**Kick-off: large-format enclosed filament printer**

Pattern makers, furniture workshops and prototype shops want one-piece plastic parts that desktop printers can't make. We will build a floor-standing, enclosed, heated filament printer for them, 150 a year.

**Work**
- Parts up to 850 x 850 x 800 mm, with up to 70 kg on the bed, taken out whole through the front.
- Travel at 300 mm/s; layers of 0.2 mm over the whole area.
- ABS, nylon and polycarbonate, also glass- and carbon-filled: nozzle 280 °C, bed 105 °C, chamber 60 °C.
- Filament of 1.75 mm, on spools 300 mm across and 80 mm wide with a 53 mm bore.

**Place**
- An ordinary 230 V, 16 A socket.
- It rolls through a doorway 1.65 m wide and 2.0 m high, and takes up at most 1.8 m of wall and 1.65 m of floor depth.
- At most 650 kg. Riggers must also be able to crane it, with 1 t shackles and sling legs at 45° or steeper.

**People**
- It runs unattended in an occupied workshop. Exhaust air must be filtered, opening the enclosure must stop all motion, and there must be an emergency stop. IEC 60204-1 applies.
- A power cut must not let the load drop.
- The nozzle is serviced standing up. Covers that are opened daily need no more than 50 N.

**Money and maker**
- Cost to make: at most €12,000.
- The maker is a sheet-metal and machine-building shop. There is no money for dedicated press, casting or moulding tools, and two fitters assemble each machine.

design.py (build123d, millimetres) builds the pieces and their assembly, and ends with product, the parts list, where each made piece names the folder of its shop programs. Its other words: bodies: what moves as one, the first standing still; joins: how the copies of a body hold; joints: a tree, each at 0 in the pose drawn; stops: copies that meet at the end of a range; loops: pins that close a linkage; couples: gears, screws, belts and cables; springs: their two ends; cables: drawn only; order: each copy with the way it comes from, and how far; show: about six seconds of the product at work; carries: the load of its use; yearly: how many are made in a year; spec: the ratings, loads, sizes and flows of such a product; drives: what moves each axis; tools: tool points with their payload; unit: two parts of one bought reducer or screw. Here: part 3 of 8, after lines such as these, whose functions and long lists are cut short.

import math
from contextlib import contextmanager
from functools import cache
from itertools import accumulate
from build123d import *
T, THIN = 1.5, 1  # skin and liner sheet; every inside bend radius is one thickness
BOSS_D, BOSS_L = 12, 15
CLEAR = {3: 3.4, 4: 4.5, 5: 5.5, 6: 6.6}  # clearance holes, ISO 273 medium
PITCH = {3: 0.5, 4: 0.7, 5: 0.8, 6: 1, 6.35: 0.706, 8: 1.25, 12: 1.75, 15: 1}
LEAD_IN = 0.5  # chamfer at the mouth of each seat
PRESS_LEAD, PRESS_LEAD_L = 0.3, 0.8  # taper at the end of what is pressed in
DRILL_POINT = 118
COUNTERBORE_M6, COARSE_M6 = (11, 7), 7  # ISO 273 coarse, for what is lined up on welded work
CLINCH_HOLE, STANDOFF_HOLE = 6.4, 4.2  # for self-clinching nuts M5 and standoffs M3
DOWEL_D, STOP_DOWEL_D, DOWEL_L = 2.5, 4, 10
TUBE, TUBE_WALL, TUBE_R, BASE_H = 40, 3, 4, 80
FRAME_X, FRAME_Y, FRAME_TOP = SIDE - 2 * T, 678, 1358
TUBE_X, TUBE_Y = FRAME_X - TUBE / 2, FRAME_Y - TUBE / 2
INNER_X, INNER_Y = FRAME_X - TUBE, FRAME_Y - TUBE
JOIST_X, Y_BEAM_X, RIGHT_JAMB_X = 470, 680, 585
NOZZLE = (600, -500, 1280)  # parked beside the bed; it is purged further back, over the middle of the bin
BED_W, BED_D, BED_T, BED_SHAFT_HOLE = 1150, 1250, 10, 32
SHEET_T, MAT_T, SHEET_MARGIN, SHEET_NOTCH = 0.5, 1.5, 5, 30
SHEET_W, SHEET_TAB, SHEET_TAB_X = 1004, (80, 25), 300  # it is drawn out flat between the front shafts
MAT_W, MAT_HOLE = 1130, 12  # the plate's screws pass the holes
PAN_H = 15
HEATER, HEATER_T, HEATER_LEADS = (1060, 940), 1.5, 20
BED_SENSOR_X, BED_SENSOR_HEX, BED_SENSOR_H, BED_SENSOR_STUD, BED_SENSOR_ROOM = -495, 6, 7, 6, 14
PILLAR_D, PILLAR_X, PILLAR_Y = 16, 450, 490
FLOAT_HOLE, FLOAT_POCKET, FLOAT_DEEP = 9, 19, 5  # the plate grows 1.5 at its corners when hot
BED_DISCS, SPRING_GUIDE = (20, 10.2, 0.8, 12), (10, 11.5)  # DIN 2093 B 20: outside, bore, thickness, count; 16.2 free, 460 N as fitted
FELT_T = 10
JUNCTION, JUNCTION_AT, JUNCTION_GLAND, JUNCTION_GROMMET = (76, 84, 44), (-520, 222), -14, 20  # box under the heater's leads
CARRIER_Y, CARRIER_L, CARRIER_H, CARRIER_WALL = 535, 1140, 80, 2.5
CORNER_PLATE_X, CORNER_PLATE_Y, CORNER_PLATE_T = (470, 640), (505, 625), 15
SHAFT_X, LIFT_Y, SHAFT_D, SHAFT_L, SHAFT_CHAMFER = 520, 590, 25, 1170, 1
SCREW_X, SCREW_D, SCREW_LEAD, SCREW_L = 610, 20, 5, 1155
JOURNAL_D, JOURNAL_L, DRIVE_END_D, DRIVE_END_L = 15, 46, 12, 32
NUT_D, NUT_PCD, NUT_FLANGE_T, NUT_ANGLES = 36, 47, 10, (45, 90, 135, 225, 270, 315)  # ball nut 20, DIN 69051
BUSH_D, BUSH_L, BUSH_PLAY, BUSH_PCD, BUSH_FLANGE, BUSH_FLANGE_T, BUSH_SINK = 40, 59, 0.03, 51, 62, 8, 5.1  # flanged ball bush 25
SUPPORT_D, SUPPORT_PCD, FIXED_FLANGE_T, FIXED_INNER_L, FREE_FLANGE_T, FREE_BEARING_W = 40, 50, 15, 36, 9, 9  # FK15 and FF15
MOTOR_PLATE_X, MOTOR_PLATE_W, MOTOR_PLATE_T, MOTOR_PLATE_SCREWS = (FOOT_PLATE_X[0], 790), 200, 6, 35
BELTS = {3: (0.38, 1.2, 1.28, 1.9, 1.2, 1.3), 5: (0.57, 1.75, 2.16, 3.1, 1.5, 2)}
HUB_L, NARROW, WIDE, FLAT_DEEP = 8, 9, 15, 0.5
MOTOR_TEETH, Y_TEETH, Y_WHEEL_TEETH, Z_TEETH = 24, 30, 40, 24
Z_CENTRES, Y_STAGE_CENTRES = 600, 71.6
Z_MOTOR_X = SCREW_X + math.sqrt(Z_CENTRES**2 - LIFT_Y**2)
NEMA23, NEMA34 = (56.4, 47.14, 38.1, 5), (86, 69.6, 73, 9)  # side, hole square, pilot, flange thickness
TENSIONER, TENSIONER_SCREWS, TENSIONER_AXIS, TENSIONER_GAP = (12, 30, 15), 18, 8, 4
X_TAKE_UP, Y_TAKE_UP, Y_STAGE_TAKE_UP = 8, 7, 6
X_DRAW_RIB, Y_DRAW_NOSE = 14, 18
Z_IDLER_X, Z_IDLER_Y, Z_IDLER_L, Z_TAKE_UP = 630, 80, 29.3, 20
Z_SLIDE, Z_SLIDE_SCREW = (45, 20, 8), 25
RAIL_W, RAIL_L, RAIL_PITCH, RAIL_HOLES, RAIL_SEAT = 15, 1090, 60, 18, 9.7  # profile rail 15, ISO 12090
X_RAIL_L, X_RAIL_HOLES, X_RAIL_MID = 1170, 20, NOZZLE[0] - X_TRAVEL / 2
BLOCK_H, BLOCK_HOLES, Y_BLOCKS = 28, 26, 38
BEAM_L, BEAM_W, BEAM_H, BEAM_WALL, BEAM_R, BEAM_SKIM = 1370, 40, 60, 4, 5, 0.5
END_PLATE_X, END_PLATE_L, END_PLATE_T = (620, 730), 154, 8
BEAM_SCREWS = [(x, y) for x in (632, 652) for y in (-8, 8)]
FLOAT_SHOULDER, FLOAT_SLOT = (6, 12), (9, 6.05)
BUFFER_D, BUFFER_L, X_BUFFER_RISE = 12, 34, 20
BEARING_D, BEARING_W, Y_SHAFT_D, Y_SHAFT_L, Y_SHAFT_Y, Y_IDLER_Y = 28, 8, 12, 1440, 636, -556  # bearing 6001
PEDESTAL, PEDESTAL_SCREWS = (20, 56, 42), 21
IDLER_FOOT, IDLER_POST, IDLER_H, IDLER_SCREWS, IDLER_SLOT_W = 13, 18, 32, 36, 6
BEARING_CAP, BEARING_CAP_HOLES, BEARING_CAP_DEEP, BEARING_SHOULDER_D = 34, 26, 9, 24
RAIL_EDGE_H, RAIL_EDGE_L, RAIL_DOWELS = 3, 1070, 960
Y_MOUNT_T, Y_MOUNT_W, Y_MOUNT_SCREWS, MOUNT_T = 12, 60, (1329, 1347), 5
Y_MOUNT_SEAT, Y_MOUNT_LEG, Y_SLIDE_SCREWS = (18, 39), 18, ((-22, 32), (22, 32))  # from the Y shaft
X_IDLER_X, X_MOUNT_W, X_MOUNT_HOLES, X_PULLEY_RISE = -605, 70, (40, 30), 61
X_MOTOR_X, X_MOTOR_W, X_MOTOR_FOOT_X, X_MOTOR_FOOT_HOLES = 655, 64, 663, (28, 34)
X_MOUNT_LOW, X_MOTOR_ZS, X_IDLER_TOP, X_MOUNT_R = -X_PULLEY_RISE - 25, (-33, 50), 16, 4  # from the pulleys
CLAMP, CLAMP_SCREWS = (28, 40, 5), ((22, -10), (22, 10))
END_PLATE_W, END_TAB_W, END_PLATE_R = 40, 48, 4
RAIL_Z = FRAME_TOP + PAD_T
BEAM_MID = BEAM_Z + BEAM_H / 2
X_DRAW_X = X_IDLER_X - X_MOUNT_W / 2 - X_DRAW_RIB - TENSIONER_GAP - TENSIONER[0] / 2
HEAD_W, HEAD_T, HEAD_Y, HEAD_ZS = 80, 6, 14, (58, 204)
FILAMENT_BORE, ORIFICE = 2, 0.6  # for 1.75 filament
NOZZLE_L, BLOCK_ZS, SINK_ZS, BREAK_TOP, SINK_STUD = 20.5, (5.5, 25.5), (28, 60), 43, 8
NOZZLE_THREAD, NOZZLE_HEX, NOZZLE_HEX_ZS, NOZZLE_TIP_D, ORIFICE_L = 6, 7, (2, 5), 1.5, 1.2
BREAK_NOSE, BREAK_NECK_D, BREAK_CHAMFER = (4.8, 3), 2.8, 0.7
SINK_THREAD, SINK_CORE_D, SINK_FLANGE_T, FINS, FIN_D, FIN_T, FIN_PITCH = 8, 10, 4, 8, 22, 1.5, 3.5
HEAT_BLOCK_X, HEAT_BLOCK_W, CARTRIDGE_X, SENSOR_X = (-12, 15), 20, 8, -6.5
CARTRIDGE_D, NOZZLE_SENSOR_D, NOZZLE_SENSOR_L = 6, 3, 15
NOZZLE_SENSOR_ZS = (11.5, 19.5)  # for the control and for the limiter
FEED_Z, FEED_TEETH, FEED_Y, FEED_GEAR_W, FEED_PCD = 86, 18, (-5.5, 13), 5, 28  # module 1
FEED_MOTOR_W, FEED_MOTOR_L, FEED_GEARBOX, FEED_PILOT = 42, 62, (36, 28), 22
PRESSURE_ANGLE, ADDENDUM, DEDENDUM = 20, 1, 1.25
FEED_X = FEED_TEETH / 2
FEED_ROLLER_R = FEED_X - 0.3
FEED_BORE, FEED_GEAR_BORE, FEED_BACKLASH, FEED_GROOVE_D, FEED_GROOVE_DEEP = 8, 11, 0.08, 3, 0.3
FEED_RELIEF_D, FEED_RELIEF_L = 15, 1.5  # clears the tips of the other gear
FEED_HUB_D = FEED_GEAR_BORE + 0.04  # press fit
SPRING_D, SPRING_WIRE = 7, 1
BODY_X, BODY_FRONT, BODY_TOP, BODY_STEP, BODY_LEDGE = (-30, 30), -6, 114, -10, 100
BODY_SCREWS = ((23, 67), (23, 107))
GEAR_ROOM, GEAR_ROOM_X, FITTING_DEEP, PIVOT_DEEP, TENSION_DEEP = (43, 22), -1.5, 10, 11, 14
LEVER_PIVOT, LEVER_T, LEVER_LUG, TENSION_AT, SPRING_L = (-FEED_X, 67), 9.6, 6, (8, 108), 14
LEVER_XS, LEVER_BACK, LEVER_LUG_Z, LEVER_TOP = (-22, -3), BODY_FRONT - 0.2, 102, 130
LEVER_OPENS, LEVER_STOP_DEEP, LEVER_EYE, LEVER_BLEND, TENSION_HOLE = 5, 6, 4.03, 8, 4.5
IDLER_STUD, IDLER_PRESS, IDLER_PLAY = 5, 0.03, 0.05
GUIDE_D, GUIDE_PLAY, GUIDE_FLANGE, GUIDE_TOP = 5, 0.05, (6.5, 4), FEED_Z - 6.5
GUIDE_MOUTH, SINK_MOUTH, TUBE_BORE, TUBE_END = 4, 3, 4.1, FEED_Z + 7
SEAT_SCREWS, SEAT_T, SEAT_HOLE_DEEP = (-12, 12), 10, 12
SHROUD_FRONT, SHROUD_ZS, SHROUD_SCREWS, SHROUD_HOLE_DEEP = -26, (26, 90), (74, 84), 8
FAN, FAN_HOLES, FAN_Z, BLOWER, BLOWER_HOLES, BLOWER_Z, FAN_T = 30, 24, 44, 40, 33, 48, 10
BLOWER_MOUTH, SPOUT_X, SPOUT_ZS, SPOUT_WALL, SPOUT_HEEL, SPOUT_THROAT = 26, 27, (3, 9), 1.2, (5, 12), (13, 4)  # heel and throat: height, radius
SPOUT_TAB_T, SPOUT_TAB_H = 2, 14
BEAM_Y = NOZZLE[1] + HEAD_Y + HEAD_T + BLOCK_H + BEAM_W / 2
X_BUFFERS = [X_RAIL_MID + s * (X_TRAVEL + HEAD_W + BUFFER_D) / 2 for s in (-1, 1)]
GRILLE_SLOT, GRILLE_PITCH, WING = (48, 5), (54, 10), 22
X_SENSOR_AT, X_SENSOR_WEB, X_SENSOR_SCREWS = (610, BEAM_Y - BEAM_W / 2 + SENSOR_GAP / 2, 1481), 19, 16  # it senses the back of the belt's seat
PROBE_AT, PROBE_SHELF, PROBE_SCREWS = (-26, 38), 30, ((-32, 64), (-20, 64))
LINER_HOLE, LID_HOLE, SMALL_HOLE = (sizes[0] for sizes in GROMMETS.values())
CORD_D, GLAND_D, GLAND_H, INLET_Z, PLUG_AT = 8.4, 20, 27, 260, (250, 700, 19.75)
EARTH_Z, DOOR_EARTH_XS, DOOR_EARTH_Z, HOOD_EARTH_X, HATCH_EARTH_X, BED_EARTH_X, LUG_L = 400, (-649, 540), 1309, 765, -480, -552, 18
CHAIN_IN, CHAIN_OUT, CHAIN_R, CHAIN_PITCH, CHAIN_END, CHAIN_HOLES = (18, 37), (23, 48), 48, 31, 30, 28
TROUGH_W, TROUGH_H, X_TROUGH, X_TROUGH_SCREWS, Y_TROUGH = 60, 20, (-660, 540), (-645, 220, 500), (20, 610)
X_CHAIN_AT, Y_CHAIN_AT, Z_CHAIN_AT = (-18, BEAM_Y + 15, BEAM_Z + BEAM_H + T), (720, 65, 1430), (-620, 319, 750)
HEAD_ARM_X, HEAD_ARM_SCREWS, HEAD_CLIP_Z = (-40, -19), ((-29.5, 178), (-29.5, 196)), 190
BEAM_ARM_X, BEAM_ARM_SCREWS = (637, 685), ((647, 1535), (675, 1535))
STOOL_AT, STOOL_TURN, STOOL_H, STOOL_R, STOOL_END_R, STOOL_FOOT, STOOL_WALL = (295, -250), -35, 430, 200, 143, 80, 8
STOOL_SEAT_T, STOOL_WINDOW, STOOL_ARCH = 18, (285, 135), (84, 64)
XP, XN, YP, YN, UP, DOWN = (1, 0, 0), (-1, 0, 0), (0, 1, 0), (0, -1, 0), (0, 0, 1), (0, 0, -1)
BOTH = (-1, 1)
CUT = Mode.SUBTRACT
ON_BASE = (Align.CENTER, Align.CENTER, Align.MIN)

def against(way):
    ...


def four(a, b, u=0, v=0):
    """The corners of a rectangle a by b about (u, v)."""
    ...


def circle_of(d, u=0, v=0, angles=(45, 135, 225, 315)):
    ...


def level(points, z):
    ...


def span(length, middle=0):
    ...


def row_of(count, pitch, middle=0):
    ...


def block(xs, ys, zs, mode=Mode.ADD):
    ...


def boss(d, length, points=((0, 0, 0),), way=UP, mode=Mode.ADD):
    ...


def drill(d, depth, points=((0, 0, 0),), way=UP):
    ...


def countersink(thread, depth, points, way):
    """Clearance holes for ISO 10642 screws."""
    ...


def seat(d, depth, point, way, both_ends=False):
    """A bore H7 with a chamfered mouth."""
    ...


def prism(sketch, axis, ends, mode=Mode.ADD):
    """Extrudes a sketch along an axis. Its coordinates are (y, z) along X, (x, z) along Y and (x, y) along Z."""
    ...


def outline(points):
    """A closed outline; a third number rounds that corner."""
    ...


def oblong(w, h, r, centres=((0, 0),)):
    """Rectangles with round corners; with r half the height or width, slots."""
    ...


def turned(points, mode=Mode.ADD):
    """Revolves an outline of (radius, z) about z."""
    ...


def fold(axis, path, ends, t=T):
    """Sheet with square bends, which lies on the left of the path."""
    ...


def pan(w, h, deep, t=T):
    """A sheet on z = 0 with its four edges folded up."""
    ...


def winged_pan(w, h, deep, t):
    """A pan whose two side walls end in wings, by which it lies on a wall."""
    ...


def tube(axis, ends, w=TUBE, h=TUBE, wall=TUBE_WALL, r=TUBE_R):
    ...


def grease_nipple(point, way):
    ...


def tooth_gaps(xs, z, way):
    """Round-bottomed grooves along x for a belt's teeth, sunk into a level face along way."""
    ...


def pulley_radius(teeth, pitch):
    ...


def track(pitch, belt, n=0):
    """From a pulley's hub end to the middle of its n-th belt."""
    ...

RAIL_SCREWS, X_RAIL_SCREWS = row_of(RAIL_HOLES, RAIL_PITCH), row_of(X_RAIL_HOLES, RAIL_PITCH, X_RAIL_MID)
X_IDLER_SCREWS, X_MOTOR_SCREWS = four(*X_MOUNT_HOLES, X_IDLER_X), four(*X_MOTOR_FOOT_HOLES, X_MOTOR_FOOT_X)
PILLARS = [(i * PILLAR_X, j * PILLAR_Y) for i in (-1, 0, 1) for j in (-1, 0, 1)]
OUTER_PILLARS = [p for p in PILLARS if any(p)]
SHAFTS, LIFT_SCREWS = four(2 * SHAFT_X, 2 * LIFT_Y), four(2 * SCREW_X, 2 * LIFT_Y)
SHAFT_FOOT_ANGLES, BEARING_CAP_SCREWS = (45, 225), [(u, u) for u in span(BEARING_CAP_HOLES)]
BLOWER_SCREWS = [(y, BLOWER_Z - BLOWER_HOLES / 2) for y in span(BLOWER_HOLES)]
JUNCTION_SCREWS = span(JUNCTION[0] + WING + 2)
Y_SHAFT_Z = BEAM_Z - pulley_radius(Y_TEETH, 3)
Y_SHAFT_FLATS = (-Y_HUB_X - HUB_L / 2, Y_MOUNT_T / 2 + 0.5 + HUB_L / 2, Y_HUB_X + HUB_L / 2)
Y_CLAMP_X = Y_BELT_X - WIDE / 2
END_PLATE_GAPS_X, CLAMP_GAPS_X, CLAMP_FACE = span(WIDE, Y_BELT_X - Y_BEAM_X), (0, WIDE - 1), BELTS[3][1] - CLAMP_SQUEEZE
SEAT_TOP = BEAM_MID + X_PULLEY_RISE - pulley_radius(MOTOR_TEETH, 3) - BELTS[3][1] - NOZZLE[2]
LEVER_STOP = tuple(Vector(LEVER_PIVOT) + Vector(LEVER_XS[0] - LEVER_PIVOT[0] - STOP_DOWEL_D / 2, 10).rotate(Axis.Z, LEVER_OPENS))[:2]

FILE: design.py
def screw_support(face, way, thick, pilot, bore):
    """A housing whose flange stands from z = face along way, with its pilot on the other side."""
    boss(63, thick, [(0, 0, face)], way)
    block(span(52), span(52), span(2 * thick, face), Mode.INTERSECT)
    boss(SUPPORT_D, pilot, [(0, 0, face)], against(way))
    drill(bore, thick + pilot, [(0, 0, face - way[2] * pilot)], way)
    drill(CLEAR[5], thick, level(circle_of(SUPPORT_PCD), face), way)


def make_fixed_support():
    with BuildPart() as p:
        screw_support(-19, DOWN, FIXED_FLANGE_T, 17, 24.1)
    return p.part


def make_fixed_support_inner():
    with BuildPart() as p:
        boss(24, FIXED_INNER_L, way=DOWN)
        drill(JOURNAL_D, FIXED_INNER_L, way=DOWN)
    return p.part


def make_free_support():
    with BuildPart() as p:
        screw_support(-0.5, UP, FREE_FLANGE_T, 8, 32.06)
    return p.part


def make_free_support_bearing():
    with BuildPart() as p:
        Cylinder(16, FREE_BEARING_W)
        chamfer(p.edges().filter_by(GeomType.CIRCLE), 0.4)
        with Locations(*[(0, 0, z) for z in span(FREE_BEARING_W)]):  # shields
            Torus(11.75, 1.36, mode=CUT)
        Cylinder(JOURNAL_D / 2, FREE_BEARING_W, mode=CUT)
    return p.part


def make_lock_nut():
    with BuildPart() as p:
        turned([(JOURNAL_D / 2, 0), (10.5, 0), (12.5, 2), (12.5, 8), (JOURNAL_D / 2, 8)])
        with PolarLocations(12.5, 3, 60):
            Box(4, 3, 16, mode=CUT)
        with Locations(*[Rot(0, 0, a) * Pos(12.5, 0, 4.64) * Rot(0, 90, 0) for a in (0, 120, 240)]):  # locking screws
            Cylinder(2, 2, mode=CUT)
            Cylinder(1, 4, mode=CUT)
    return p.part


def make_z_motor_plate():
    """About the motor's axis, with a slot for each belt's idler."""
    slots = [(Z_IDLER_X - Z_MOTOR_X - Z_SLIDE_SCREW / 2, s * Z_IDLER_Y) for s in BOTH]
    with BuildPart() as p:
        block([x - Z_MOTOR_X for x in MOTOR_PLATE_X], span(MOTOR_PLATE_W), (0, MOTOR_PLATE_T))
        drill(NEMA34[2] + 0.2, MOTOR_PLATE_T)  # NEMA 34 mount
        drill(6, MOTOR_PLATE_T, level(four(NEMA34[1], NEMA34[1]), 0))
        drill(COARSE_M6, MOTOR_PLATE_T, [(x - Z_MOTOR_X, s * MOTOR_PLATE_SCREWS, 0) for x in (JOIST_X, TUBE_X) for s in BOTH])
        prism(oblong(Z_SLIDE_SCREW + Z_TAKE_UP + CLEAR[6], CLEAR[6], CLEAR[6] / 2, slots), "Z", (0, MOTOR_PLATE_T), CUT)
    return p.part


def make_z_idler_slide():
    """About the idler's axis; the tip of the idler's screw and the clamp screw guide it in the slot."""
    with BuildPart() as p:
        prism(oblong(*Z_SLIDE[:2], 4, [(-Z_SLIDE_SCREW / 2, 0)]), "Z", (0, Z_SLIDE[2]))
        drill(6, Z_SLIDE[2], [(0, 0, 0), (-Z_SLIDE_SCREW, 0, 0)])
    return p.part


def make_draw_block():
    """It stands on z = 0, and its screw lies along x."""
    with BuildPart() as p:
        Box(*TENSIONER, align=ON_BASE)
        drill(CLEAR[5], TENSIONER[0], [(-TENSIONER[0] / 2, 0, TENSIONER_AXIS)], XP)
        drill(CLEAR[4], TENSIONER[2], [(0, y, 0) for y in span(TENSIONER_SCREWS)])
    return p.part


# ---------------------------------------------------------------- Bed


def make_carrier_cross_tube():
    with BuildPart() as p:
        tube("X", span(CARRIER_L), h=CARRIER_H, wall=CARRIER_WALL)
    return p.part


def make_carrier_tube():
    with BuildPart() as p:
        tube("Y", span(2 * CARRIER_Y - TUBE), h=CARRIER_H, wall=CARRIER_WALL)
        drill(BOSS_D, CARRIER_WALL, [(0, k * PILLAR_Y, CARRIER_H / 2) for k in (-1, 0, 1)], DOWN)
    return p.part


def make_carrier_corner():
    """About the ball screw's axis; turned over for the other hand. All four are faced and bored in one set-up, on the welded and stress-relieved carrier."""
    low = -CORNER_PLATE_T / 2
    with BuildPart() as p:
        block([x - SCREW_X for x in CORNER_PLATE_X], [y - LIFT_Y for y in CORNER_PLATE_Y], span(CORNER_PLATE_T))
        seat(NUT_D, CORNER_PLATE_T, (0, 0, low), UP, both_ends=True)  # nut housing 20
        drill(6, CORNER_PLATE_T, level(circle_of(NUT_PCD, angles=NUT_ANGLES), low))
        seat(BUSH_D, CORNER_PLATE_T, (SHAFT_X - SCREW_X, 0, low), UP, both_ends=True)  # bush seat LM25
        drill(5, CORNER_PLATE_T, level(circle_of(BUSH_PCD, SHAFT_X - SCREW_X), low))
    return p.part


def make_bed_pan():
    with BuildPart() as p:
        pan(BED_W, BED_D, PAN_H - 1)
        drill(BUSH_D + 4, T, level(SHAFTS, 0))
        drill(CLEAR[5], T, level(PILLARS, 0))
        prism(oblong(JUNCTION[1] - 4 * T, JUNCTION[0] - 4 * T, 5, [JUNCTION_AT]), "Z", (0, T), CUT)
        drill(CLINCH_HOLE, T, [(JUNCTION_AT[0], JUNCTION_AT[1] + y, 0) for y in JUNCTION_SCREWS])
    return p.part


def make_bed_pillar():
    """The plate's one fixed point, in its middle."""
    with BuildPart() as p:
        boss(PILLAR_D, PAN_H - T)
        drill(CLEAR[5], PAN_H - T)
    return p.part


def make_spring_guide():
    """It centres a stack of disc springs, on which a screw levels the plate by 1 each way and lets it grow."""
    with BuildPart() as p:
        boss(*SPRING_GUIDE)
        drill(CLEAR[5], SPRING_GUIDE[1])
    return p.part


def make_junction_box():
    """It covers the heater's leads and thermal fuse, the sensor and the earth screw."""
    _, h, deep = JUNCTION
    with BuildPart() as p:
        winged_pan(*JUNCTION, T)
        drill(CLEAR[5], T, [(x, 0, deep) for x in JUNCTION_SCREWS], DOWN)
        drill(GLAND_D + 0.3, T, [(JUNCTION_GLAND, h / 2, deep / 2)], YN)
        drill(SMALL_HOLE, T, [(JUNCTION_GROMMET, h / 2, deep / 2)], YN)
    return p.part


def make_bed_insulation():
    with BuildPart() as p:
        block(span(BED_W - 2 * SHEET_MARGIN), span(2 * CARRIER_Y + TUBE), (0, FELT_T))
        drill(PILLAR_D + 2, FELT_T, level(PILLARS, 0))
        block((-BED_W / 2, JUNCTION_AT[0] + JUNCTION[1] / 2), span(JUNCTION[0] + 2 * WING, JUNCTION_AT[1]), (0, FELT_T), CUT)
    return p.part


def make_bed_heater():
    with BuildPart() as p:
        prism(oblong(*HEATER, 10), "Z", (0, HEATER_T))
        drill(PILLAR_D + 10, HEATER_T, level(PILLARS, 0))
        drill(BED_SENSOR_ROOM, HEATER_T, [(BED_SENSOR_X, JUNCTION_AT[1], 0)])
    return p.part


def make_bed_sensor():
    with BuildPart() as p:
        hexagon(BED_SENSOR_HEX, (0, BED_SENSOR_H))
        boss(3, BED_SENSOR_STUD, way=DOWN)
    return p.part


def make_bed_plate():
    with BuildPart() as p:
        prism(oblong(BED_W, BED_D, 4), "Z", (0, BED_T))
        drill(BED_SHAFT_HOLE, BED_T, level(SHAFTS, 0))  # they also take the slings
        countersink(5, BED_T, [(0, 0, BED_T)], DOWN)
        drill(FLOAT_HOLE, BED_T, level(OUTER_PILLARS, 0))
        drill(FLOAT_POCKET, FLOAT_DEEP, level(OUTER_PILLARS, BED_T), DOWN)
        drill(5, BED_T, [(BED_EARTH_X, JUNCTION_AT[1], 0)])
        drill(3, BED_T, [(BED_SENSOR_X, JUNCTION_AT[1], 0)])
    return p.part


def bed_layer(wide, thick):
    """Covers the bed but for the shafts' corners."""
    prism(oblong(wide, 2 * (LIFT_Y - SHEET_NOTCH), 5), "Z", (0, thick))
    prism(oblong(2 * (SHAFT_X - SHEET_NOTCH), BED_D - 2 * SHEET_MARGIN, 5), "Z", (0, thick))


def make_magnet_mat():
    with BuildPart() as p:
        bed_layer(MAT_W, MAT_T)
        drill(MAT_HOLE, MAT_T, level(PILLARS, 0))
    return p.part


def make_build_sheet():
    with BuildPart() as p:
        bed_layer(SHEET_W, SHEET_T)
        prism(oblong(SHEET_TAB[0], 2 * SHEET_TAB[1], 10, [(s * SHEET_TAB_X, SHEET_MARGIN - BED_D / 2) for s in BOTH]), "Z", (0, SHEET_T))
    return p.part


def make_printed_stool():
    r, wall, seat = STOOL_END_R, STOOL_WALL, STOOL_H - STOOL_SEAT_T
    belly = (STOOL_FOOT + seat) / 2
    with BuildPart() as p:
        with BuildSketch(Plane.XZ):
            with BuildLine():
                Polyline((r - wall, STOOL_FOOT + 3), (r - wall, 0), (r, 0), (r, STOOL_FOOT))
                ThreePointArc((r, STOOL_FOOT), (STOOL_R, belly), (r - 4, seat))
                Polyline((r - 4, seat), (r + 2, seat), (r + 2, STOOL_H), (0, STOOL_H), (0, seat - 3), (r - 4 - wall, seat - 3))
                ThreePointArc((r - 4 - wall, seat - 3), (STOOL_R - wall, belly), (r - wall, STOOL_FOOT + 3))
            make_face()
        revolve(axis=Axis.Z)
        for a in (0, 60, 120):
            with BuildSketch(Plane.XZ.rotated((0, 0, a))):
                with Locations((0, belly)):
                    SlotOverall(*STOOL_WINDOW, rotation=90)
                SlotOverall(*STOOL_ARCH, rotation=90)
            extrude(amount=STOOL_R + 1, both=True, mode=CUT)
    return p.part


# ---------------------------------------------------------------- Motors, pulleys, belts


def stepper(frame, length, hole, shaft):
    """A motor's case behind its flange on z = 0."""
    side, holes, pilot, thick = frame
    block(span(side), span(side), (-length, 0))
    for x, y in four(side, side):
        block(span(2 * (side - holes) + 1, x), span(2 * (side - holes) + 1, y), (-length, -thick), CUT)
    boss(pilot, 1.6)
    drill(hole, thick, level(four(holes, holes), 0), DOWN)
    rotor_room(shaft)


def rotor_room(shaft):
    drill(shaft + 0.1, 24, [(0, 0, -20)])
    drill(shaft + 6.1, 8.1, [(0, 0, -14.05)])


def rotor(shaft, length, flat):
    boss(shaft, length + 19, [(0, 0, -19)])
    boss(shaft + 6, 8, [(0, 0, -14)])
    block((shaft / 2 - flat, shaft), span(shaft), (4, length), CUT)


def make_axis_motor():
    with BuildPart() as p:
        stepper(NEMA23, 76, 5.1, 8)
        boss(52, 20, [(0, 0, -76)], DOWN)  # encoder
    return p.part


def make_axis_motor_shaft():
    with BuildPart() as p:
        rotor(8, 21, 0.5)
    return p.part


def make_z_motor():
    with BuildPart() as p:
        stepper(NEMA34, 80, 6.5, 14)
        boss(76, 40, [(0, 0, -80)], DOWN)  # brake
    return p.part


def make_z_motor_shaft():
    with BuildPart() as p:
        rotor(14, 37, 1)
    return p.part


def pulley(teeth, pitch, belt, bore, hub, set_screw=0, tracks=1):
    """A flanged HTD pulley with its hub's end on z = 0; the set screw lies along x."""
    deep, wide, rim, play = BELTS[pitch][2:]
    r, face = pulley_radius(teeth, pitch), belt + play
    length = HUB_L + rim + tracks * (face + rim)
    with BuildSketch(mode=Mode.PRIVATE) as toothed:
        Circle(r)
        with PolarLocations(r, teeth):
            SlotOverall(2 * deep, wide, mode=CUT)
    prism(toothed.sketch, "Z", (HUB_L, length))
    boss(round(2 * r + 4.5), rim, [(0, 0, HUB_L + k * (face + rim)) for k in range(tracks + 1)])
    boss(hub, HUB_L)
    drill(bore, length)
    if set_screw:
        drill(set_screw, hub, [(0, 0, HUB_L / 2)], XP)


def make_screw_pulley():
    with BuildPart() as p:
        pulley(Z_TEETH, 5, NARROW, DRIVE_END_D, 27, 5)
    return p.part


def make_z_motor_pulley():
    with BuildPart() as p:
        pulley(Z_TEETH, 5, NARROW, 14, 27, 5, tracks=2)
    return p.part


def make_z_idler():
    """Turned over, it runs in the other belt's plane."""
    start = [(0, 0, track(5, NARROW, -0.5) - Z_IDLER_L / 2)]
    with BuildPart() as p:
        pulley(Z_TEETH, 5, NARROW, 8.05, 12)
        boss(12, Z_IDLER_L, start)
        drill(8.05, Z_IDLER_L, start)
    return p.part


def make_motor_pulley():
    with BuildPart() as p:
        pulley(MOTOR_TEETH, 3, NARROW, 8, 18, 4)
    return p.part

def make_y_wheel():
    with BuildPart() as p:
        pulley(Y_WHEEL_TEETH, 3, NARROW, Y_SHAFT_D, 22, 4)
    return p.part


def make_y_pulley():
    with BuildPart() as p:
        pulley(Y_TEETH, 3, WIDE, Y_SHAFT_D, 22, 4)
    return p.part


def make_y_idler():
    with BuildPart() as p:
        pulley(Y_TEETH, 3, WIDE, 8.05, 12)
        boss(12, 29.3)
        drill(8.05, 29.3)
    return p.part


def make_x_idler():
    with BuildPart() as p:
        pulley(MOTOR_TEETH, 3, NARROW, 8.05, 12)
        boss(12, 24.3)
        drill(8.05, 24.3)
    return p.part


def belt(pitch, width, teeth, centres):
    """A belt round pulleys at the origin and at x = centres; its teeth are left off"""
    r1, r2 = (pulley_radius(n, pitch) for n in teeth)
    lean = math.asin((r1 - r2) / centres)
    for extra, mode in ((BELTS[pitch][1], Mode.ADD), (0, CUT)):
        (x1, y1), (x2, y2) = [(x + (r + extra) * math.sin(lean), (r + extra) * math.cos(lean)) for x, r in ((0, r1), (centres, r2))]
        with BuildSketch(mode=Mode.PRIVATE) as loop:
            with BuildLine():
                Line((x1, -y1), (x2, -y2))
                ThreePointArc((x2, -y2), (centres + r2 + extra, 0), (x2, y2))
                Line((x2, y2), (x1, y1))
                ThreePointArc((x1, y1), (-r1 - extra, 0), (x1, -y1))
            make_face()
        prism(loop.sketch, "Z", span(width), mode)


def make_z_belt():
    """Round the motor's pulley at the origin, a screw's pulley and the idler; its teeth are left off"""
    r, centres = pulley_radius(Z_TEETH, 5), [(0, 0), (SCREW_X - Z_MOTOR_X, LIFT_Y), (Z_IDLER_X - Z_MOTOR_X, Z_IDLER_Y)]
    with BuildPart() as p:
        for extra, mode in ((BELTS[5][1], Mode.ADD), (0, CUT)):
            with BuildSketch():
                Polygon(*centres, align=None)
                offset(amount=r + extra)
            extrude(amount=NARROW / 2, both=True, mode=mode)
    return p.part


def make_y_belt():
    with BuildPart() as p:
        belt(3, WIDE, (Y_TEETH, Y_TEETH), Y_SHAFT_Y - Y_IDLER_Y)
    return p.part


def make_y_motor_belt():
    with BuildPart() as p:
        belt(3, NARROW, (Y_WHEEL_TEETH, MOTOR_TEETH), Y_STAGE_CENTRES)
    return p.part


def make_x_belt():
    with BuildPart() as p:
        belt(3, NARROW, (MOTOR_TEETH, MOTOR_TEETH), X_MOTOR_X - X_IDLER_X)
    return p.part


# ---------------------------------------------------------------- Gantry


def rail_section(play):
    w, waist = RAIL_W / 2 + play, 5.5 + play
    half = [(w, -play), (w, 6.75), (waist, 8.7), (waist, 10.2), (w, 12), (w, 14.25 + play), (w - 0.75, RAIL_W + play)]
    return outline(half + [(-y, z) for y, z in half[::-1]])


def make_rail(length, holes):
    xs = row_of(holes, RAIL_PITCH)
    with BuildPart() as p:
        prism(rail_section(0), "X", span(length))
        drill(CLEAR[4], RAIL_W, [(x, 0, 0) for x in xs])
        drill(7.5, RAIL_W, [(x, 0, RAIL_SEAT) for x in xs])
    return p.part


def make_carriage():
    with BuildPart() as p:
        block(span(39.4), span(34), (4.3, BLOCK_H))
        block(span(61.4), span(33), (4.3, BLOCK_H - 1.2))  # end caps with wipers
        grease_nipple((61.4 / 2, 0, 22), XP)
        prism(rail_section(0.1), "X", span(62), CUT)
        drill(4, 5, level(four(BLOCK_HOLES, BLOCK_HOLES), BLOCK_H), DOWN)
    return p.part


def make_end_buffer():
    with BuildPart() as p:
        boss(BUFFER_D, BUFFER_L)
        boss(5, 8, way=DOWN)
    return p.part


def make_beam():
    """Steel, so that it grows as its rail and the frame do; its front is skimmed flat for the rail."""
    front = -BEAM_W / 2
    with BuildPart() as p:
        for wall, mode in ((0, Mode.ADD), (BEAM_WALL, CUT)):
            prism(oblong(BEAM_W - 2 * wall, BEAM_H - 2 * wall, BEAM_R - wall, [(-BEAM_SKIM, 0)]), "X", span(BEAM_L), mode)
        block(span(BEAM_L), (front - BEAM_WALL, front), span(BEAM_H), CUT)
        drill(4, BEAM_WALL, [(x, front, 0) for x in X_RAIL_SCREWS], YP)  # rail bed 15
        drill(5, BEAM_WALL, [(x, front, z) for x, z in [(X_BUFFERS[0], X_BUFFER_RISE), *X_IDLER_SCREWS, *X_MOTOR_SCREWS]], YP)
        drill(CLEAR[6], BEAM_WALL, [(X_BUFFERS[1], front, 0)], YP)  # for the tip of the right buffer's stud
        drill(5, BEAM_WALL, [(s * x, y, -BEAM_H / 2) for s in BOTH for x, y in BEAM_SCREWS])
        drill(DOWEL_D, BEAM_WALL, [(x, front, -(RAIL_W + DOWEL_D) / 2) for x in span(RAIL_DOWELS, X_RAIL_MID)], YP)  # the rail lies on two dowels
        drill(4, BEAM_WALL, [(X_SENSOR_AT[0], y, BEAM_H / 2) for y in span(X_SENSOR_SCREWS)], DOWN)
        drill(4, BEAM_WALL, [(X_DRAW_X, front, z) for z in span(TENSIONER_SCREWS)], YP)
        drill(4, BEAM_WALL, [(x, X_CHAIN_AT[1] - CHAIN_HOLES / 2 - BEAM_Y, BEAM_H / 2) for x in (*X_TROUGH_SCREWS, X_CHAIN_AT[0] - CHAIN_END / 2)], DOWN)
    return p.part


def end_plate():
    """About the rail's middle line."""
    inner, outer = (x - Y_BEAM_X for x in END_PLATE_X)
    side, end, tab = END_PLATE_W / 2, END_PLATE_L / 2, END_TAB_W / 2
    half = [(x, y, END_PLATE_R) for x, y in ((outer, tab), (side, tab), (side, end), (-side, end), (-side, tab), (inner, tab))]
    prism(outline(half + [(x, -y, r) for x, y, r in half[::-1]]), "Z", (0, END_PLATE_T))
    tooth_gaps(END_PLATE_GAPS_X, END_PLATE_T, DOWN)
    drill(CLEAR[4], END_PLATE_T, [(x, y, 0) for s in BOTH for x, y in four(BLOCK_HOLES, BLOCK_HOLES, 0, s * Y_BLOCKS)])  # square block 15
    drill(4, END_PLATE_T, [(Y_CLAMP_X + x - Y_BEAM_X, y, 0) for x, y in CLAMP_SCREWS])


def make_end_plate():
    """The beam's right end is fast on it."""
    with BuildPart() as p:
        end_plate()
        drill(CLEAR[5], END_PLATE_T, [(x - Y_BEAM_X, y, 0) for x, y in BEAM_SCREWS])
    return p.part


def make_floating_end_plate(slotted=True):
    """The beam's left end slides on it as it warms, held by shoulder screws in slots and by disc springs."""
    with BuildPart() as p:
        end_plate()
        if slotted:
            prism(oblong(*FLOAT_SLOT, FLOAT_SLOT[1] / 2, [(x - Y_BEAM_X, y) for x, y in BEAM_SCREWS]), "Z", (0, END_PLATE_T), CUT)
    return p.part


def make_belt_clamp():
    w, length, thick = CLAMP
    with BuildPart() as p:
        block((0, w), span(length), (0, thick))
        block((0, WIDE + 1), span(length), (0, CLAMP_FACE), CUT)
        tooth_gaps(CLAMP_GAPS_X, CLAMP_FACE, UP)
        drill(CLEAR[4], thick, level(CLAMP_SCREWS, 0))
    return p.part


def make_bearing_block():
    w, length, h = PEDESTAL
    with BuildPart() as p:
        block(span(w), span(length), (0, h))
        seat(BEARING_D, BEARING_W, (w / 2, 0, Y_SHAFT_Z - RAIL_Z), XN)  # housing seat 6001
        drill(BEARING_SHOULDER_D, w, [(w / 2, 0, Y_SHAFT_Z - RAIL_Z)], XN)
        drill(3, BEARING_CAP_DEEP, [(w / 2, y, Y_SHAFT_Z - RAIL_Z + z) for y, z in BEARING_CAP_SCREWS], XN)
        drill(CLEAR[5], h, [(0, s * PEDESTAL_SCREWS, 0) for s in BOTH])
    return p.part


def make_bearing_cap():
    """It bears on the outer ring only."""
    with BuildPart() as p:
        prism(oblong(BEARING_CAP, BEARING_CAP, 4), "Z", (0, T))
        drill(BEARING_SHOULDER_D, T)
        drill(CLEAR[3], T, level(BEARING_CAP_SCREWS, 0))
    return p.part


def make_idler_block():
    """Drawn forward by its nose, it tensions a Y belt."""
    w, length, _ = PEDESTAL
    nose = -length / 2 - Y_DRAW_NOSE
    with BuildPart() as p:
        block(span(w), (nose, length / 2), (0, IDLER_FOOT))
        block(span(w), span(IDLER_POST), (0, IDLER_H))
        drill(6, w, [(w / 2, 0, Y_SHAFT_Z - RAIL_Z)], XN)
        drill(5, Y_DRAW_NOSE, [(0, nose, TENSIONER_AXIS)], YP)
        prism(oblong(IDLER_SLOT_W, IDLER_SLOT_W + Y_TAKE_UP, IDLER_SLOT_W / 2, [(0, y) for y in span(IDLER_SCREWS)]), "Z", (0, IDLER_FOOT), CUT)
    return p.part


def make_y_motor_mount():
    """About the Y shaft, whose middle bearing it carries; it reaches over the rear rail, clear of it, and is screwed to its inner face."""
    step_y, step_z, half = INNER_Y - Y_SHAFT_Y, FRAME_TOP - Y_SHAFT_Z + 4, Y_MOUNT_T / 2
    low, top, side, leg = FRAME_TOP - TUBE - Y_SHAFT_Z, Y_MOUNT_SEAT[1], Y_MOUNT_W / 2, step_y - Y_MOUNT_LEG
    with BuildPart() as p:
        prism(outline([(leg, low), (step_y, low), (step_y, step_z, 5.5), (side, step_z), (side, top, 3), (-side, top, 3), (-side, -10), (leg, step_z, 8)]), "X", span(Y_MOUNT_T))
        block((half - MOUNT_T, half), span(Y_MOUNT_W), Y_MOUNT_SEAT, CUT)
        seat(BEARING_D, BEARING_W, (half, 0, 0), XN)  # housing seat 6001
        drill(BEARING_SHOULDER_D, Y_MOUNT_T, [(half, 0, 0)], XN)
        drill(3, BEARING_CAP_DEEP, [(half, y, z) for y, z in BEARING_CAP_SCREWS], XN)
        drill(5, Y_MOUNT_T, [(half, y, z) for y, z in Y_SLIDE_SCREWS], XN)
        drill(CLEAR[5], Y_MOUNT_LEG, [(0, step_y, z - Y_SHAFT_Z) for z in Y_MOUNT_SCREWS], YN)
    return p.part


def make_y_motor_plate():
    """About the Y shaft; raised in its slots, it tensions the motor's belt."""
    low, top = Y_MOUNT_SEAT[0] + Y_STAGE_TAKE_UP / 2, Y_STAGE_CENTRES + Y_MOUNT_W / 2
    with BuildPart() as p:
        prism(oblong(Y_MOUNT_W, top - low, 3, [(0, (low + top) / 2)]), "Z", (0, MOUNT_T))
        drill(NEMA23[2] + 0.1, MOUNT_T, [(0, Y_STAGE_CENTRES, 0)])  # NEMA 23 mount
        drill(5, MOUNT_T, level(four(NEMA23[1], NEMA23[1], 0, Y_STAGE_CENTRES), 0))
        prism(oblong(CLEAR[5], CLEAR[5] + Y_STAGE_TAKE_UP, CLEAR[5] / 2, Y_SLIDE_SCREWS), "Z", (0, MOUNT_T), CUT)
    return p.part


def make_y_shaft():
    with BuildPart() as p:
        boss(Y_SHAFT_D, Y_SHAFT_L, [(-Y_SHAFT_L / 2, 0, 0)], XP)  # ground bar, h6
        for x in Y_SHAFT_FLATS:
            block(span(HUB_L, x), span(Y_SHAFT_D), (Y_SHAFT_D / 2 - FLAT_DEEP, Y_SHAFT_D), CUT)  # flats for the pulleys
    return p.part


def make_bearing_outer():
    with BuildPart() as p:
        boss(BEARING_D, BEARING_W)
        drill(17.7, BEARING_W)
    return p.part


def make_bearing_inner():
    with BuildPart() as p:
        boss(17.1, BEARING_W)
        drill(Y_SHAFT_D, BEARING_W)
    return p.part


def make_x_motor_mount():
    """About the motor's axis; its foot stands beyond the rail's end and carries the right buffer."""
    side, foot, (low, top) = X_MOTOR_W / 2, X_MOTOR_FOOT_X - X_MOTOR_X, X_MOTOR_ZS
    corners = [(2 * foot - side, X_MOUNT_LOW), (side, X_MOUNT_LOW), (side, top), (-side, top), (-side, low), (2 * foot - side, low)]
    with BuildPart() as p:
        prism(outline([(*corner, X_MOUNT_R) for corner in corners]), "Z", (0, MOUNT_T))
        drill(NEMA23[2] + 0.1, MOUNT_T)  # NEMA 23 mount
        drill(5, MOUNT_T, level([*four(NEMA23[1], NEMA23[1]), (X_BUFFERS[1] - X_MOTOR_X, -X_PULLEY_RISE)], 0))
        drill(4, MOUNT_T, [(x - X_MOTOR_X, z - BEAM_MID - X_PULLEY_RISE, 0) for x, z in BEAM_ARM_SCREWS])
        drill(CLEAR[5], MOUNT_T, level(four(*X_MOTOR_FOOT_HOLES, foot, -X_PULLEY_RISE), 0))
    return p.part


def make_x_idler_mount():
    """Drawn outward by its rib, it tensions the X belt."""
    middle = (-X_DRAW_RIB / 2, (X_MOUNT_LOW + X_IDLER_TOP) / 2)
    with BuildPart() as p:
        prism(oblong(X_MOUNT_W + X_DRAW_RIB, X_IDLER_TOP - X_MOUNT_LOW, X_MOUNT_R, [middle]), "Z", (0, TENSIONER[2]))
        block(span(X_MOUNT_W), (X_MOUNT_LOW, X_IDLER_TOP), (MOUNT_T, TENSIONER[2]), CUT)
        drill(6, MOUNT_T)
        drill(5, X_DRAW_RIB, [(-X_MOUNT_W / 2 - X_DRAW_RIB, -X_PULLEY_RISE, TENSIONER_AXIS)], XP)
        prism(oblong(IDLER_SLOT_W + X_TAKE_UP, IDLER_SLOT_W, IDLER_SLOT_W / 2, four(*X_MOUNT_HOLES, 0, -X_PULLEY_RISE)), "Z", (0, MOUNT_T), CUT)
    return p.part


# ---------------------------------------------------------------- Head: plates, body and hot end lie about the nozzle's tip


def make_head_plate():
    with BuildPart() as p:
        block(span(HEAD_W), (HEAD_Y, HEAD_Y + HEAD_T), HEAD_ZS)
        drill(CLEAR[4], HEAD_T, [(x, HEAD_Y, z) for x, z in four(BLOCK_HOLES, BLOCK_HOLES, 0, BEAM_MID - NOZZLE[2])], YP)  # square block 15
        drill(CLEAR[4], HEAD_T, [(x, HEAD_Y, SEAT_TOP - SEAT_T / 2) for x in SEAT_SCREWS], YP)
        drill(FEED_PILOT, HEAD_T, [(FEED_X, HEAD_Y, FEED_Z)], YP)
        countersink(3, HEAD_T, [(x, HEAD_Y, z) for x, z in circle_of(FEED_PCD, FEED_X, FEED_Z)], YP)
        drill(4, HEAD_T, [(x, HEAD_Y, z) for x, z in BODY_SCREWS], YP)
        drill(4, HEAD_T, [(x, HEAD_Y, z) for x, z in HEAD_ARM_SCREWS], YP)
        drill(3, HEAD_T, [(x, HEAD_Y, z) for x, z in PROBE_SCREWS], YP)
        for s in BOTH:
            drill(3, SHROUD_HOLE_DEEP, [(s * HEAD_W / 2, HEAD_Y + HEAD_T / 2, z) for z in SHROUD_SCREWS], (-s, 0, 0))
    return p.part


def make_belt_seat():
    with BuildPart() as p:
        block(span(CLAMP[1]), (0, CLAMP[0]), (-SEAT_T, 0))
        drill(4, SEAT_HOLE_DEEP, [(x, 0, -SEAT_T / 2) for x in SEAT_SCREWS], YP)
        drill(4, SEAT_T, [(x, y, 0) for y, x in CLAMP_SCREWS], DOWN)
    return p.part


def make_extruder_body():
    low, ledge = SINK_ZS[1], BODY_LEDGE
    with BuildPart() as p:
        prism(outline([(BODY_X[0], low), (BODY_X[1], low), (BODY_X[1], BODY_TOP), (BODY_STEP, BODY_TOP), (BODY_STEP, ledge), (BODY_X[0], ledge)]), "Y", (BODY_FRONT, HEAD_Y))
        prism(oblong(*GEAR_ROOM, GEAR_ROOM[1] / 2, [(GEAR_ROOM_X, FEED_Z)]), "Y", (BODY_FRONT, HEAD_Y), CUT)
        drill(SINK_THREAD, SINK_STUD + GUIDE_FLANGE[1], [(0, 0, low)])
        drill(GUIDE_D, FEED_Z - low, [(0, 0, low)])
        drill(TUBE_BORE, BODY_TOP - FEED_Z, [(0, 0, FEED_Z)])  # the guide tube runs on to the rollers
        drill(6, FITTING_DEEP, [(0, 0, BODY_TOP)], DOWN)  # push-in fitting M6
        drill(CLEAR[4], HEAD_Y - BODY_FRONT, [(x, BODY_FRONT, z) for x, z in BODY_SCREWS], YP)
        drill(3, PIVOT_DEEP, [(LEVER_PIVOT[0], BODY_FRONT, LEVER_PIVOT[1])], YP)
        drill(STOP_DOWEL_D, HEAD_Y - BODY_FRONT, [(LEVER_STOP[0], BODY_FRONT, LEVER_STOP[1])], YP)
        drill(3, TENSION_DEEP, [(BODY_STEP, *TENSION_AT)], XP)
    return p.part


def make_feed_lever():
    (x, z), (left, right), back = LEVER_PIVOT, LEVER_XS, LEVER_BACK
    lug, waist = BODY_STEP - LEVER_LUG, BODY_LEDGE
    tab = [(BODY_STEP, waist, LEVER_BLEND), (BODY_STEP, LEVER_TOP, 2), (lug, LEVER_TOP, 2), (lug, waist, LEVER_BLEND)]
    with BuildPart() as p:
        prism(outline([(left, z - 5, 3), (right, z - 5, 3), (right, FEED_Z + 3, 6), *tab, (left, FEED_Z - 4, LEVER_BLEND)]), "Y", (back - LEVER_T, back))
        block((lug, BODY_STEP), (back, TENSION_AT[0] + 5), (LEVER_LUG_Z, BODY_TOP))
        drill(LEVER_EYE, LEVER_T, [(x, back, z)], YN)
        drill(IDLER_STUD, LEVER_T, [(-FEED_X, back, FEED_Z)], YN)
        drill(TENSION_HOLE, LEVER_LUG, [(lug, *TENSION_AT)], XP)
    return p.part


def make_idler_pin():
    """The roller runs on it; its stud is pressed into the lever."""
    r, stud, top = (FEED_BORE - IDLER_PLAY) / 2, (IDLER_STUD + IDLER_PRESS) / 2, FEED_Y[1] - BODY_FRONT
    with BuildPart() as p:
        turned([(0, -LEVER_T), (stud - PRESS_LEAD, -LEVER_T), (stud, PRESS_LEAD_L - LEVER_T), (stud, 0), (r, 0), (r, top - LEAD_IN), (r - LEAD_IN, top), (0, top)])
    return p.part


def make_feed_roller():
    """The filament runs in the knurled groove at z = 0."""
    r, hub, shoulder, end = FEED_ROLLER_R, FEED_HUB_D / 2, FEED_Y[1] - FEED_GEAR_W, FEED_Y[1]
    relief = [(r, shoulder - FEED_RELIEF_L), (FEED_RELIEF_D / 2, shoulder - FEED_RELIEF_L), (FEED_RELIEF_D / 2, shoulder)]
    with BuildPart() as p:
        turned([(FEED_BORE / 2, FEED_Y[0]), (r, FEED_Y[0]), *relief, (hub, shoulder), (hub, end - PRESS_LEAD_L), (hub - PRESS_LEAD, end), (FEED_BORE / 2, end)])
        Torus(r - FEED_GROOVE_DEEP + FEED_GROOVE_D / 2, FEED_GROOVE_D / 2, mode=CUT)
        drill(3, r, [(0, 0, shoulder / 2)], XP)
    return p.part


def make_feed_gear():
    r, pressure = FEED_TEETH / 2, math.radians(PRESSURE_ANGLE)
    root, base, tip = r - DEDENDUM, r * math.cos(pressure), r + ADDENDUM

    def flank(radius, tooth, side):
        involute = lambda a: math.tan(a) - a
        half = (math.pi / 2 - FEED_BACKLASH) / FEED_TEETH + involute(pressure) - involute(math.acos(min(base / radius, 1)))
        a = 2 * math.pi * tooth / FEED_TEETH + side * half
        return radius * math.cos(a), radius * math.sin(a)

    with BuildPart() as p:
        with BuildSketch():
            with BuildLine():
                for k in range(FEED_TEETH):
                    for s in BOTH:
                        Line(flank(root, k, s), flank(base, k, s))
                        ThreePointArc(flank(base, k, s), flank(r, k, s), flank(tip, k, s))
                    Line(flank(tip, k, -1), flank(tip, k, 1))
                    Line(flank(root, k, 1), flank(root, k + 1, -1))
            make_face()
        extrude(amount=FEED_GEAR_W)
        drill(FEED_GEAR_BORE, FEED_GEAR_W)
    return p.part


def make_feed_spring():
    with BuildPart() as p:
        boss(SPRING_D, SPRING_L)
        drill(SPRING_D - 2 * SPRING_WIRE, SPRING_L)
    return p.part


def make_thumb_screw():
    with BuildPart() as p:
        boss(12, 3)
        drill(1, 3, level(circle_of(12.4, angles=range(0, 360, 20)), 0))
        boss(3, 30, way=DOWN)
    return p.part


def make_feed_motor():
    with BuildPart() as p:
        prism(oblong(FEED_MOTOR_W, FEED_MOTOR_W, 5), "Z", (-FEED_MOTOR_L, -FEED_GEARBOX[1]))
        boss(*FEED_GEARBOX, way=DOWN)
        boss(FEED_PILOT, 2)
        drill(3, 6, level(circle_of(FEED_PCD), 0), DOWN)
        rotor_room(8)
    return p.part


def make_feed_motor_shaft():
    with BuildPart() as p:
        rotor(8, 20, 0.5)
    return p.part


def threaded_stud(d, root, tip):
    """The outline of a stud from its shoulder: a relief of two pitches, the thread, a chamfer to below the thread's root."""
    r, pitch = d / 2, PITCH[d]
    core = round(r - 0.7 * pitch, 1)
    return [(core, root), (core, root + 2 * pitch), (r, root + 2 * pitch), (r, tip - r + core), (core, tip)]


def funnel(mouth, top):
    """A 90 degree lead-in to the filament's bore."""
    turned([(0, top - mouth / 2), (mouth / 2, top), (0, top)], CUT)


def make_filament_guide():
    """Its nose stands up between the rollers; the heat sink's stud holds its flange in the body."""
    low = SINK_ZS[1] + SINK_STUD
    with BuildPart() as p:
        boss(*GUIDE_FLANGE, [(0, 0, low)])
        boss(GUIDE_D - GUIDE_PLAY, GUIDE_TOP - low, [(0, 0, low)])
        drill(FILAMENT_BORE, GUIDE_TOP)
        funnel(GUIDE_MOUTH, GUIDE_TOP)
    return p.part


def make_heat_sink():
    (low, top), core = SINK_ZS, SINK_CORE_D / 2
    with BuildPart() as p:
        turned([(0, low), (core, low), (core, top), *threaded_stud(SINK_THREAD, top, top + SINK_STUD), (0, top + SINK_STUD)])
        boss(FIN_D, FIN_T, [(0, 0, low + FIN_PITCH * k) for k in range(FINS)])
        boss(FIN_D, SINK_FLANGE_T, [(0, 0, top)], DOWN)
        drill(NOZZLE_THREAD, BREAK_TOP - low, [(0, 0, low)])
        drill(FILAMENT_BORE, top + SINK_STUD)
        funnel(SINK_MOUTH, top + SINK_STUD)
    return p.part


def make_heat_break():
    """Its plain nose bears on the floor of the heat sink's hole, and the nozzle seals on its lower end."""
    r, neck, bore, nose, crest = NOZZLE_THREAD / 2, BREAK_NECK_D / 2, FILAMENT_BORE / 2, BREAK_NOSE[0] / 2, BREAK_TOP - BREAK_NOSE[1]
    hot_end = [(bore, NOZZLE_L), (r - BREAK_CHAMFER, NOZZLE_L), (r, NOZZLE_L + BREAK_CHAMFER), (r, BLOCK_ZS[1])]
    cold_end = [(r, SINK_ZS[0]), (r, crest - r + nose), (nose, crest), (nose, BREAK_TOP), (bore, BREAK_TOP)]
    with BuildPart() as p:
        turned([*hot_end, (neck, BLOCK_ZS[1]), (neck, SINK_ZS[0]), *cold_end])
    return p.part


def make_heater_block():
    low, top = BLOCK_ZS
    middle, rear = (low + top) / 2, HEAT_BLOCK_W / 2
    with BuildPart() as p:
        block(HEAT_BLOCK_X, span(HEAT_BLOCK_W), BLOCK_ZS)
        drill(NOZZLE_THREAD, top - low, [(0, 0, low)])  # nozzle thread M6 x 1
        drill(CARTRIDGE_D, HEAT_BLOCK_W, [(CARTRIDGE_X, rear, middle)], YN)  # cartridge 6
        drill(NOZZLE_SENSOR_D, HEAT_BLOCK_W, [(SENSOR_X, rear, z) for z in NOZZLE_SENSOR_ZS], YN)
        drill(3, HEAT_BLOCK_X[1] - CARTRIDGE_X, [(CARTRIDGE_X, 0, middle)], XP)
        drill(3, SENSOR_X - HEAT_BLOCK_X[0], [(SENSOR_X, 0, z) for z in NOZZLE_SENSOR_ZS], XN)
    return p.part


def make_nozzle():
    (low, high), bore, mouth = NOZZLE_HEX_ZS, FILAMENT_BORE / 2, ORIFICE / 2
    point = (bore - mouth) / math.tan(math.radians(DRILL_POINT / 2))
    with BuildPart() as p:
        hexagon(NOZZLE_HEX, NOZZLE_HEX_ZS)
        turned([(0, 0), (NOZZLE_TIP_D / 2, 0), (NOZZLE_THREAD / 2, low), (NOZZLE_THREAD / 2, high), *threaded_stud(NOZZLE_THREAD, high, NOZZLE_L), (0, NOZZLE_L)])
        turned([(0, 0), (mouth, 0), (mouth, ORIFICE_L), (bore, ORIFICE_L + point), (bore, NOZZLE_L), (0, NOZZLE_L)], CUT)
    return p.part


def make_heater_cartridge():
    with BuildPart() as p:
        boss(CARTRIDGE_D, HEAT_BLOCK_W, way=DOWN)
    return p.part


def make_nozzle_sensor():
    with BuildPart() as p:
        boss(NOZZLE_SENSOR_D, NOZZLE_SENSOR_L, way=DOWN)
    return p.part


def make_fan_bracket():
    half, rear = HEAD_W / 2 + T, HEAD_Y + HEAD_T + 3
    with BuildPart() as p:
        fold("Z", [(-half, rear), (-half, SHROUD_FRONT), (half, SHROUD_FRONT), (half, rear)], SHROUD_ZS)
        drill(FAN - 3, T, [(0, SHROUD_FRONT, FAN_Z)], YP)
        drill(CLEAR[3], T, [(x, SHROUD_FRONT, z) for x, z in four(FAN_HOLES, FAN_HOLES, 0, FAN_Z)], YP)
        drill(CLEAR[3], 2 * half, [(-half, y, z) for y, z in BLOWER_SCREWS], XP)
        drill(CLEAR[3], 2 * half, [(-half, HEAD_Y + HEAD_T / 2, z) for z in SHROUD_SCREWS], XP)
    return p.part


def make_sink_fan():
    with BuildPart() as p:
        prism(oblong(FAN, FAN, 2.5), "Z", (0, FAN_T))
        drill(FAN - 2.4, FAN_T)
        drill(3.2, FAN_T, level(four(FAN_HOLES, FAN_HOLES), 0))
        boss(16, FAN_T - 1)
        with PolarLocations(10.5, 3):
            Box(8, 1.5, 1.8, align=ON_BASE)
        with Locations(*[Rot(0, 0, k * 360 / 7) * Pos(10, 0, 5.5) * Rot(40, 0, 0) for k in range(7)]):
            Box(6, 7, 0.7)
    return p.part


def make_part_blower():
    """It draws in at +z and blows toward -y."""
    with BuildPart() as p:
        prism(oblong(BLOWER, BLOWER, 2.5), "Z", (0, FAN_T))
        drill(35, FAN_T - 2, [(0, 0, 1)])
        drill(26, FAN_T, [(0, 0, 1)])
        block(span(BLOWER_MOUTH), (-BLOWER / 2, 0), (1, FAN_T - 1), CUT)
        boss(20, FAN_T - 2)
        drill(3.2, FAN_T, level(four(BLOWER_HOLES, BLOWER_HOLES), 0))
    return p.part


def make_cooling_duct():
    inner, top, (low, high) = HEAD_W / 2 + T, BLOWER_Z - BLOWER / 2, SPOUT_ZS
    outer, (heel, heel_r), (throat, throat_r) = inner + FAN_T, SPOUT_HEEL, SPOUT_THROAT
    with BuildPart() as p:
        for t, wide, mode in ((0, BLOWER, Mode.ADD), (SPOUT_WALL, BLOWER_MOUTH, CUT)):
            side = [(inner + t, top), (outer - t, top), (outer - t, heel + t, heel_r - t), (SPOUT_X, low + t), (SPOUT_X, high - t), (inner + t, throat - t, throat_r + t)]
            prism(outline(side), "Y", span(wide), mode)
        block((outer, outer + SPOUT_TAB_T), span(BLOWER), span(SPOUT_TAB_H, top))  # tab under the blower's screws
        drill(CLEAR[3], SPOUT_TAB_T, [(outer, y, z) for y, z in BLOWER_SCREWS], XP)
    return p.part
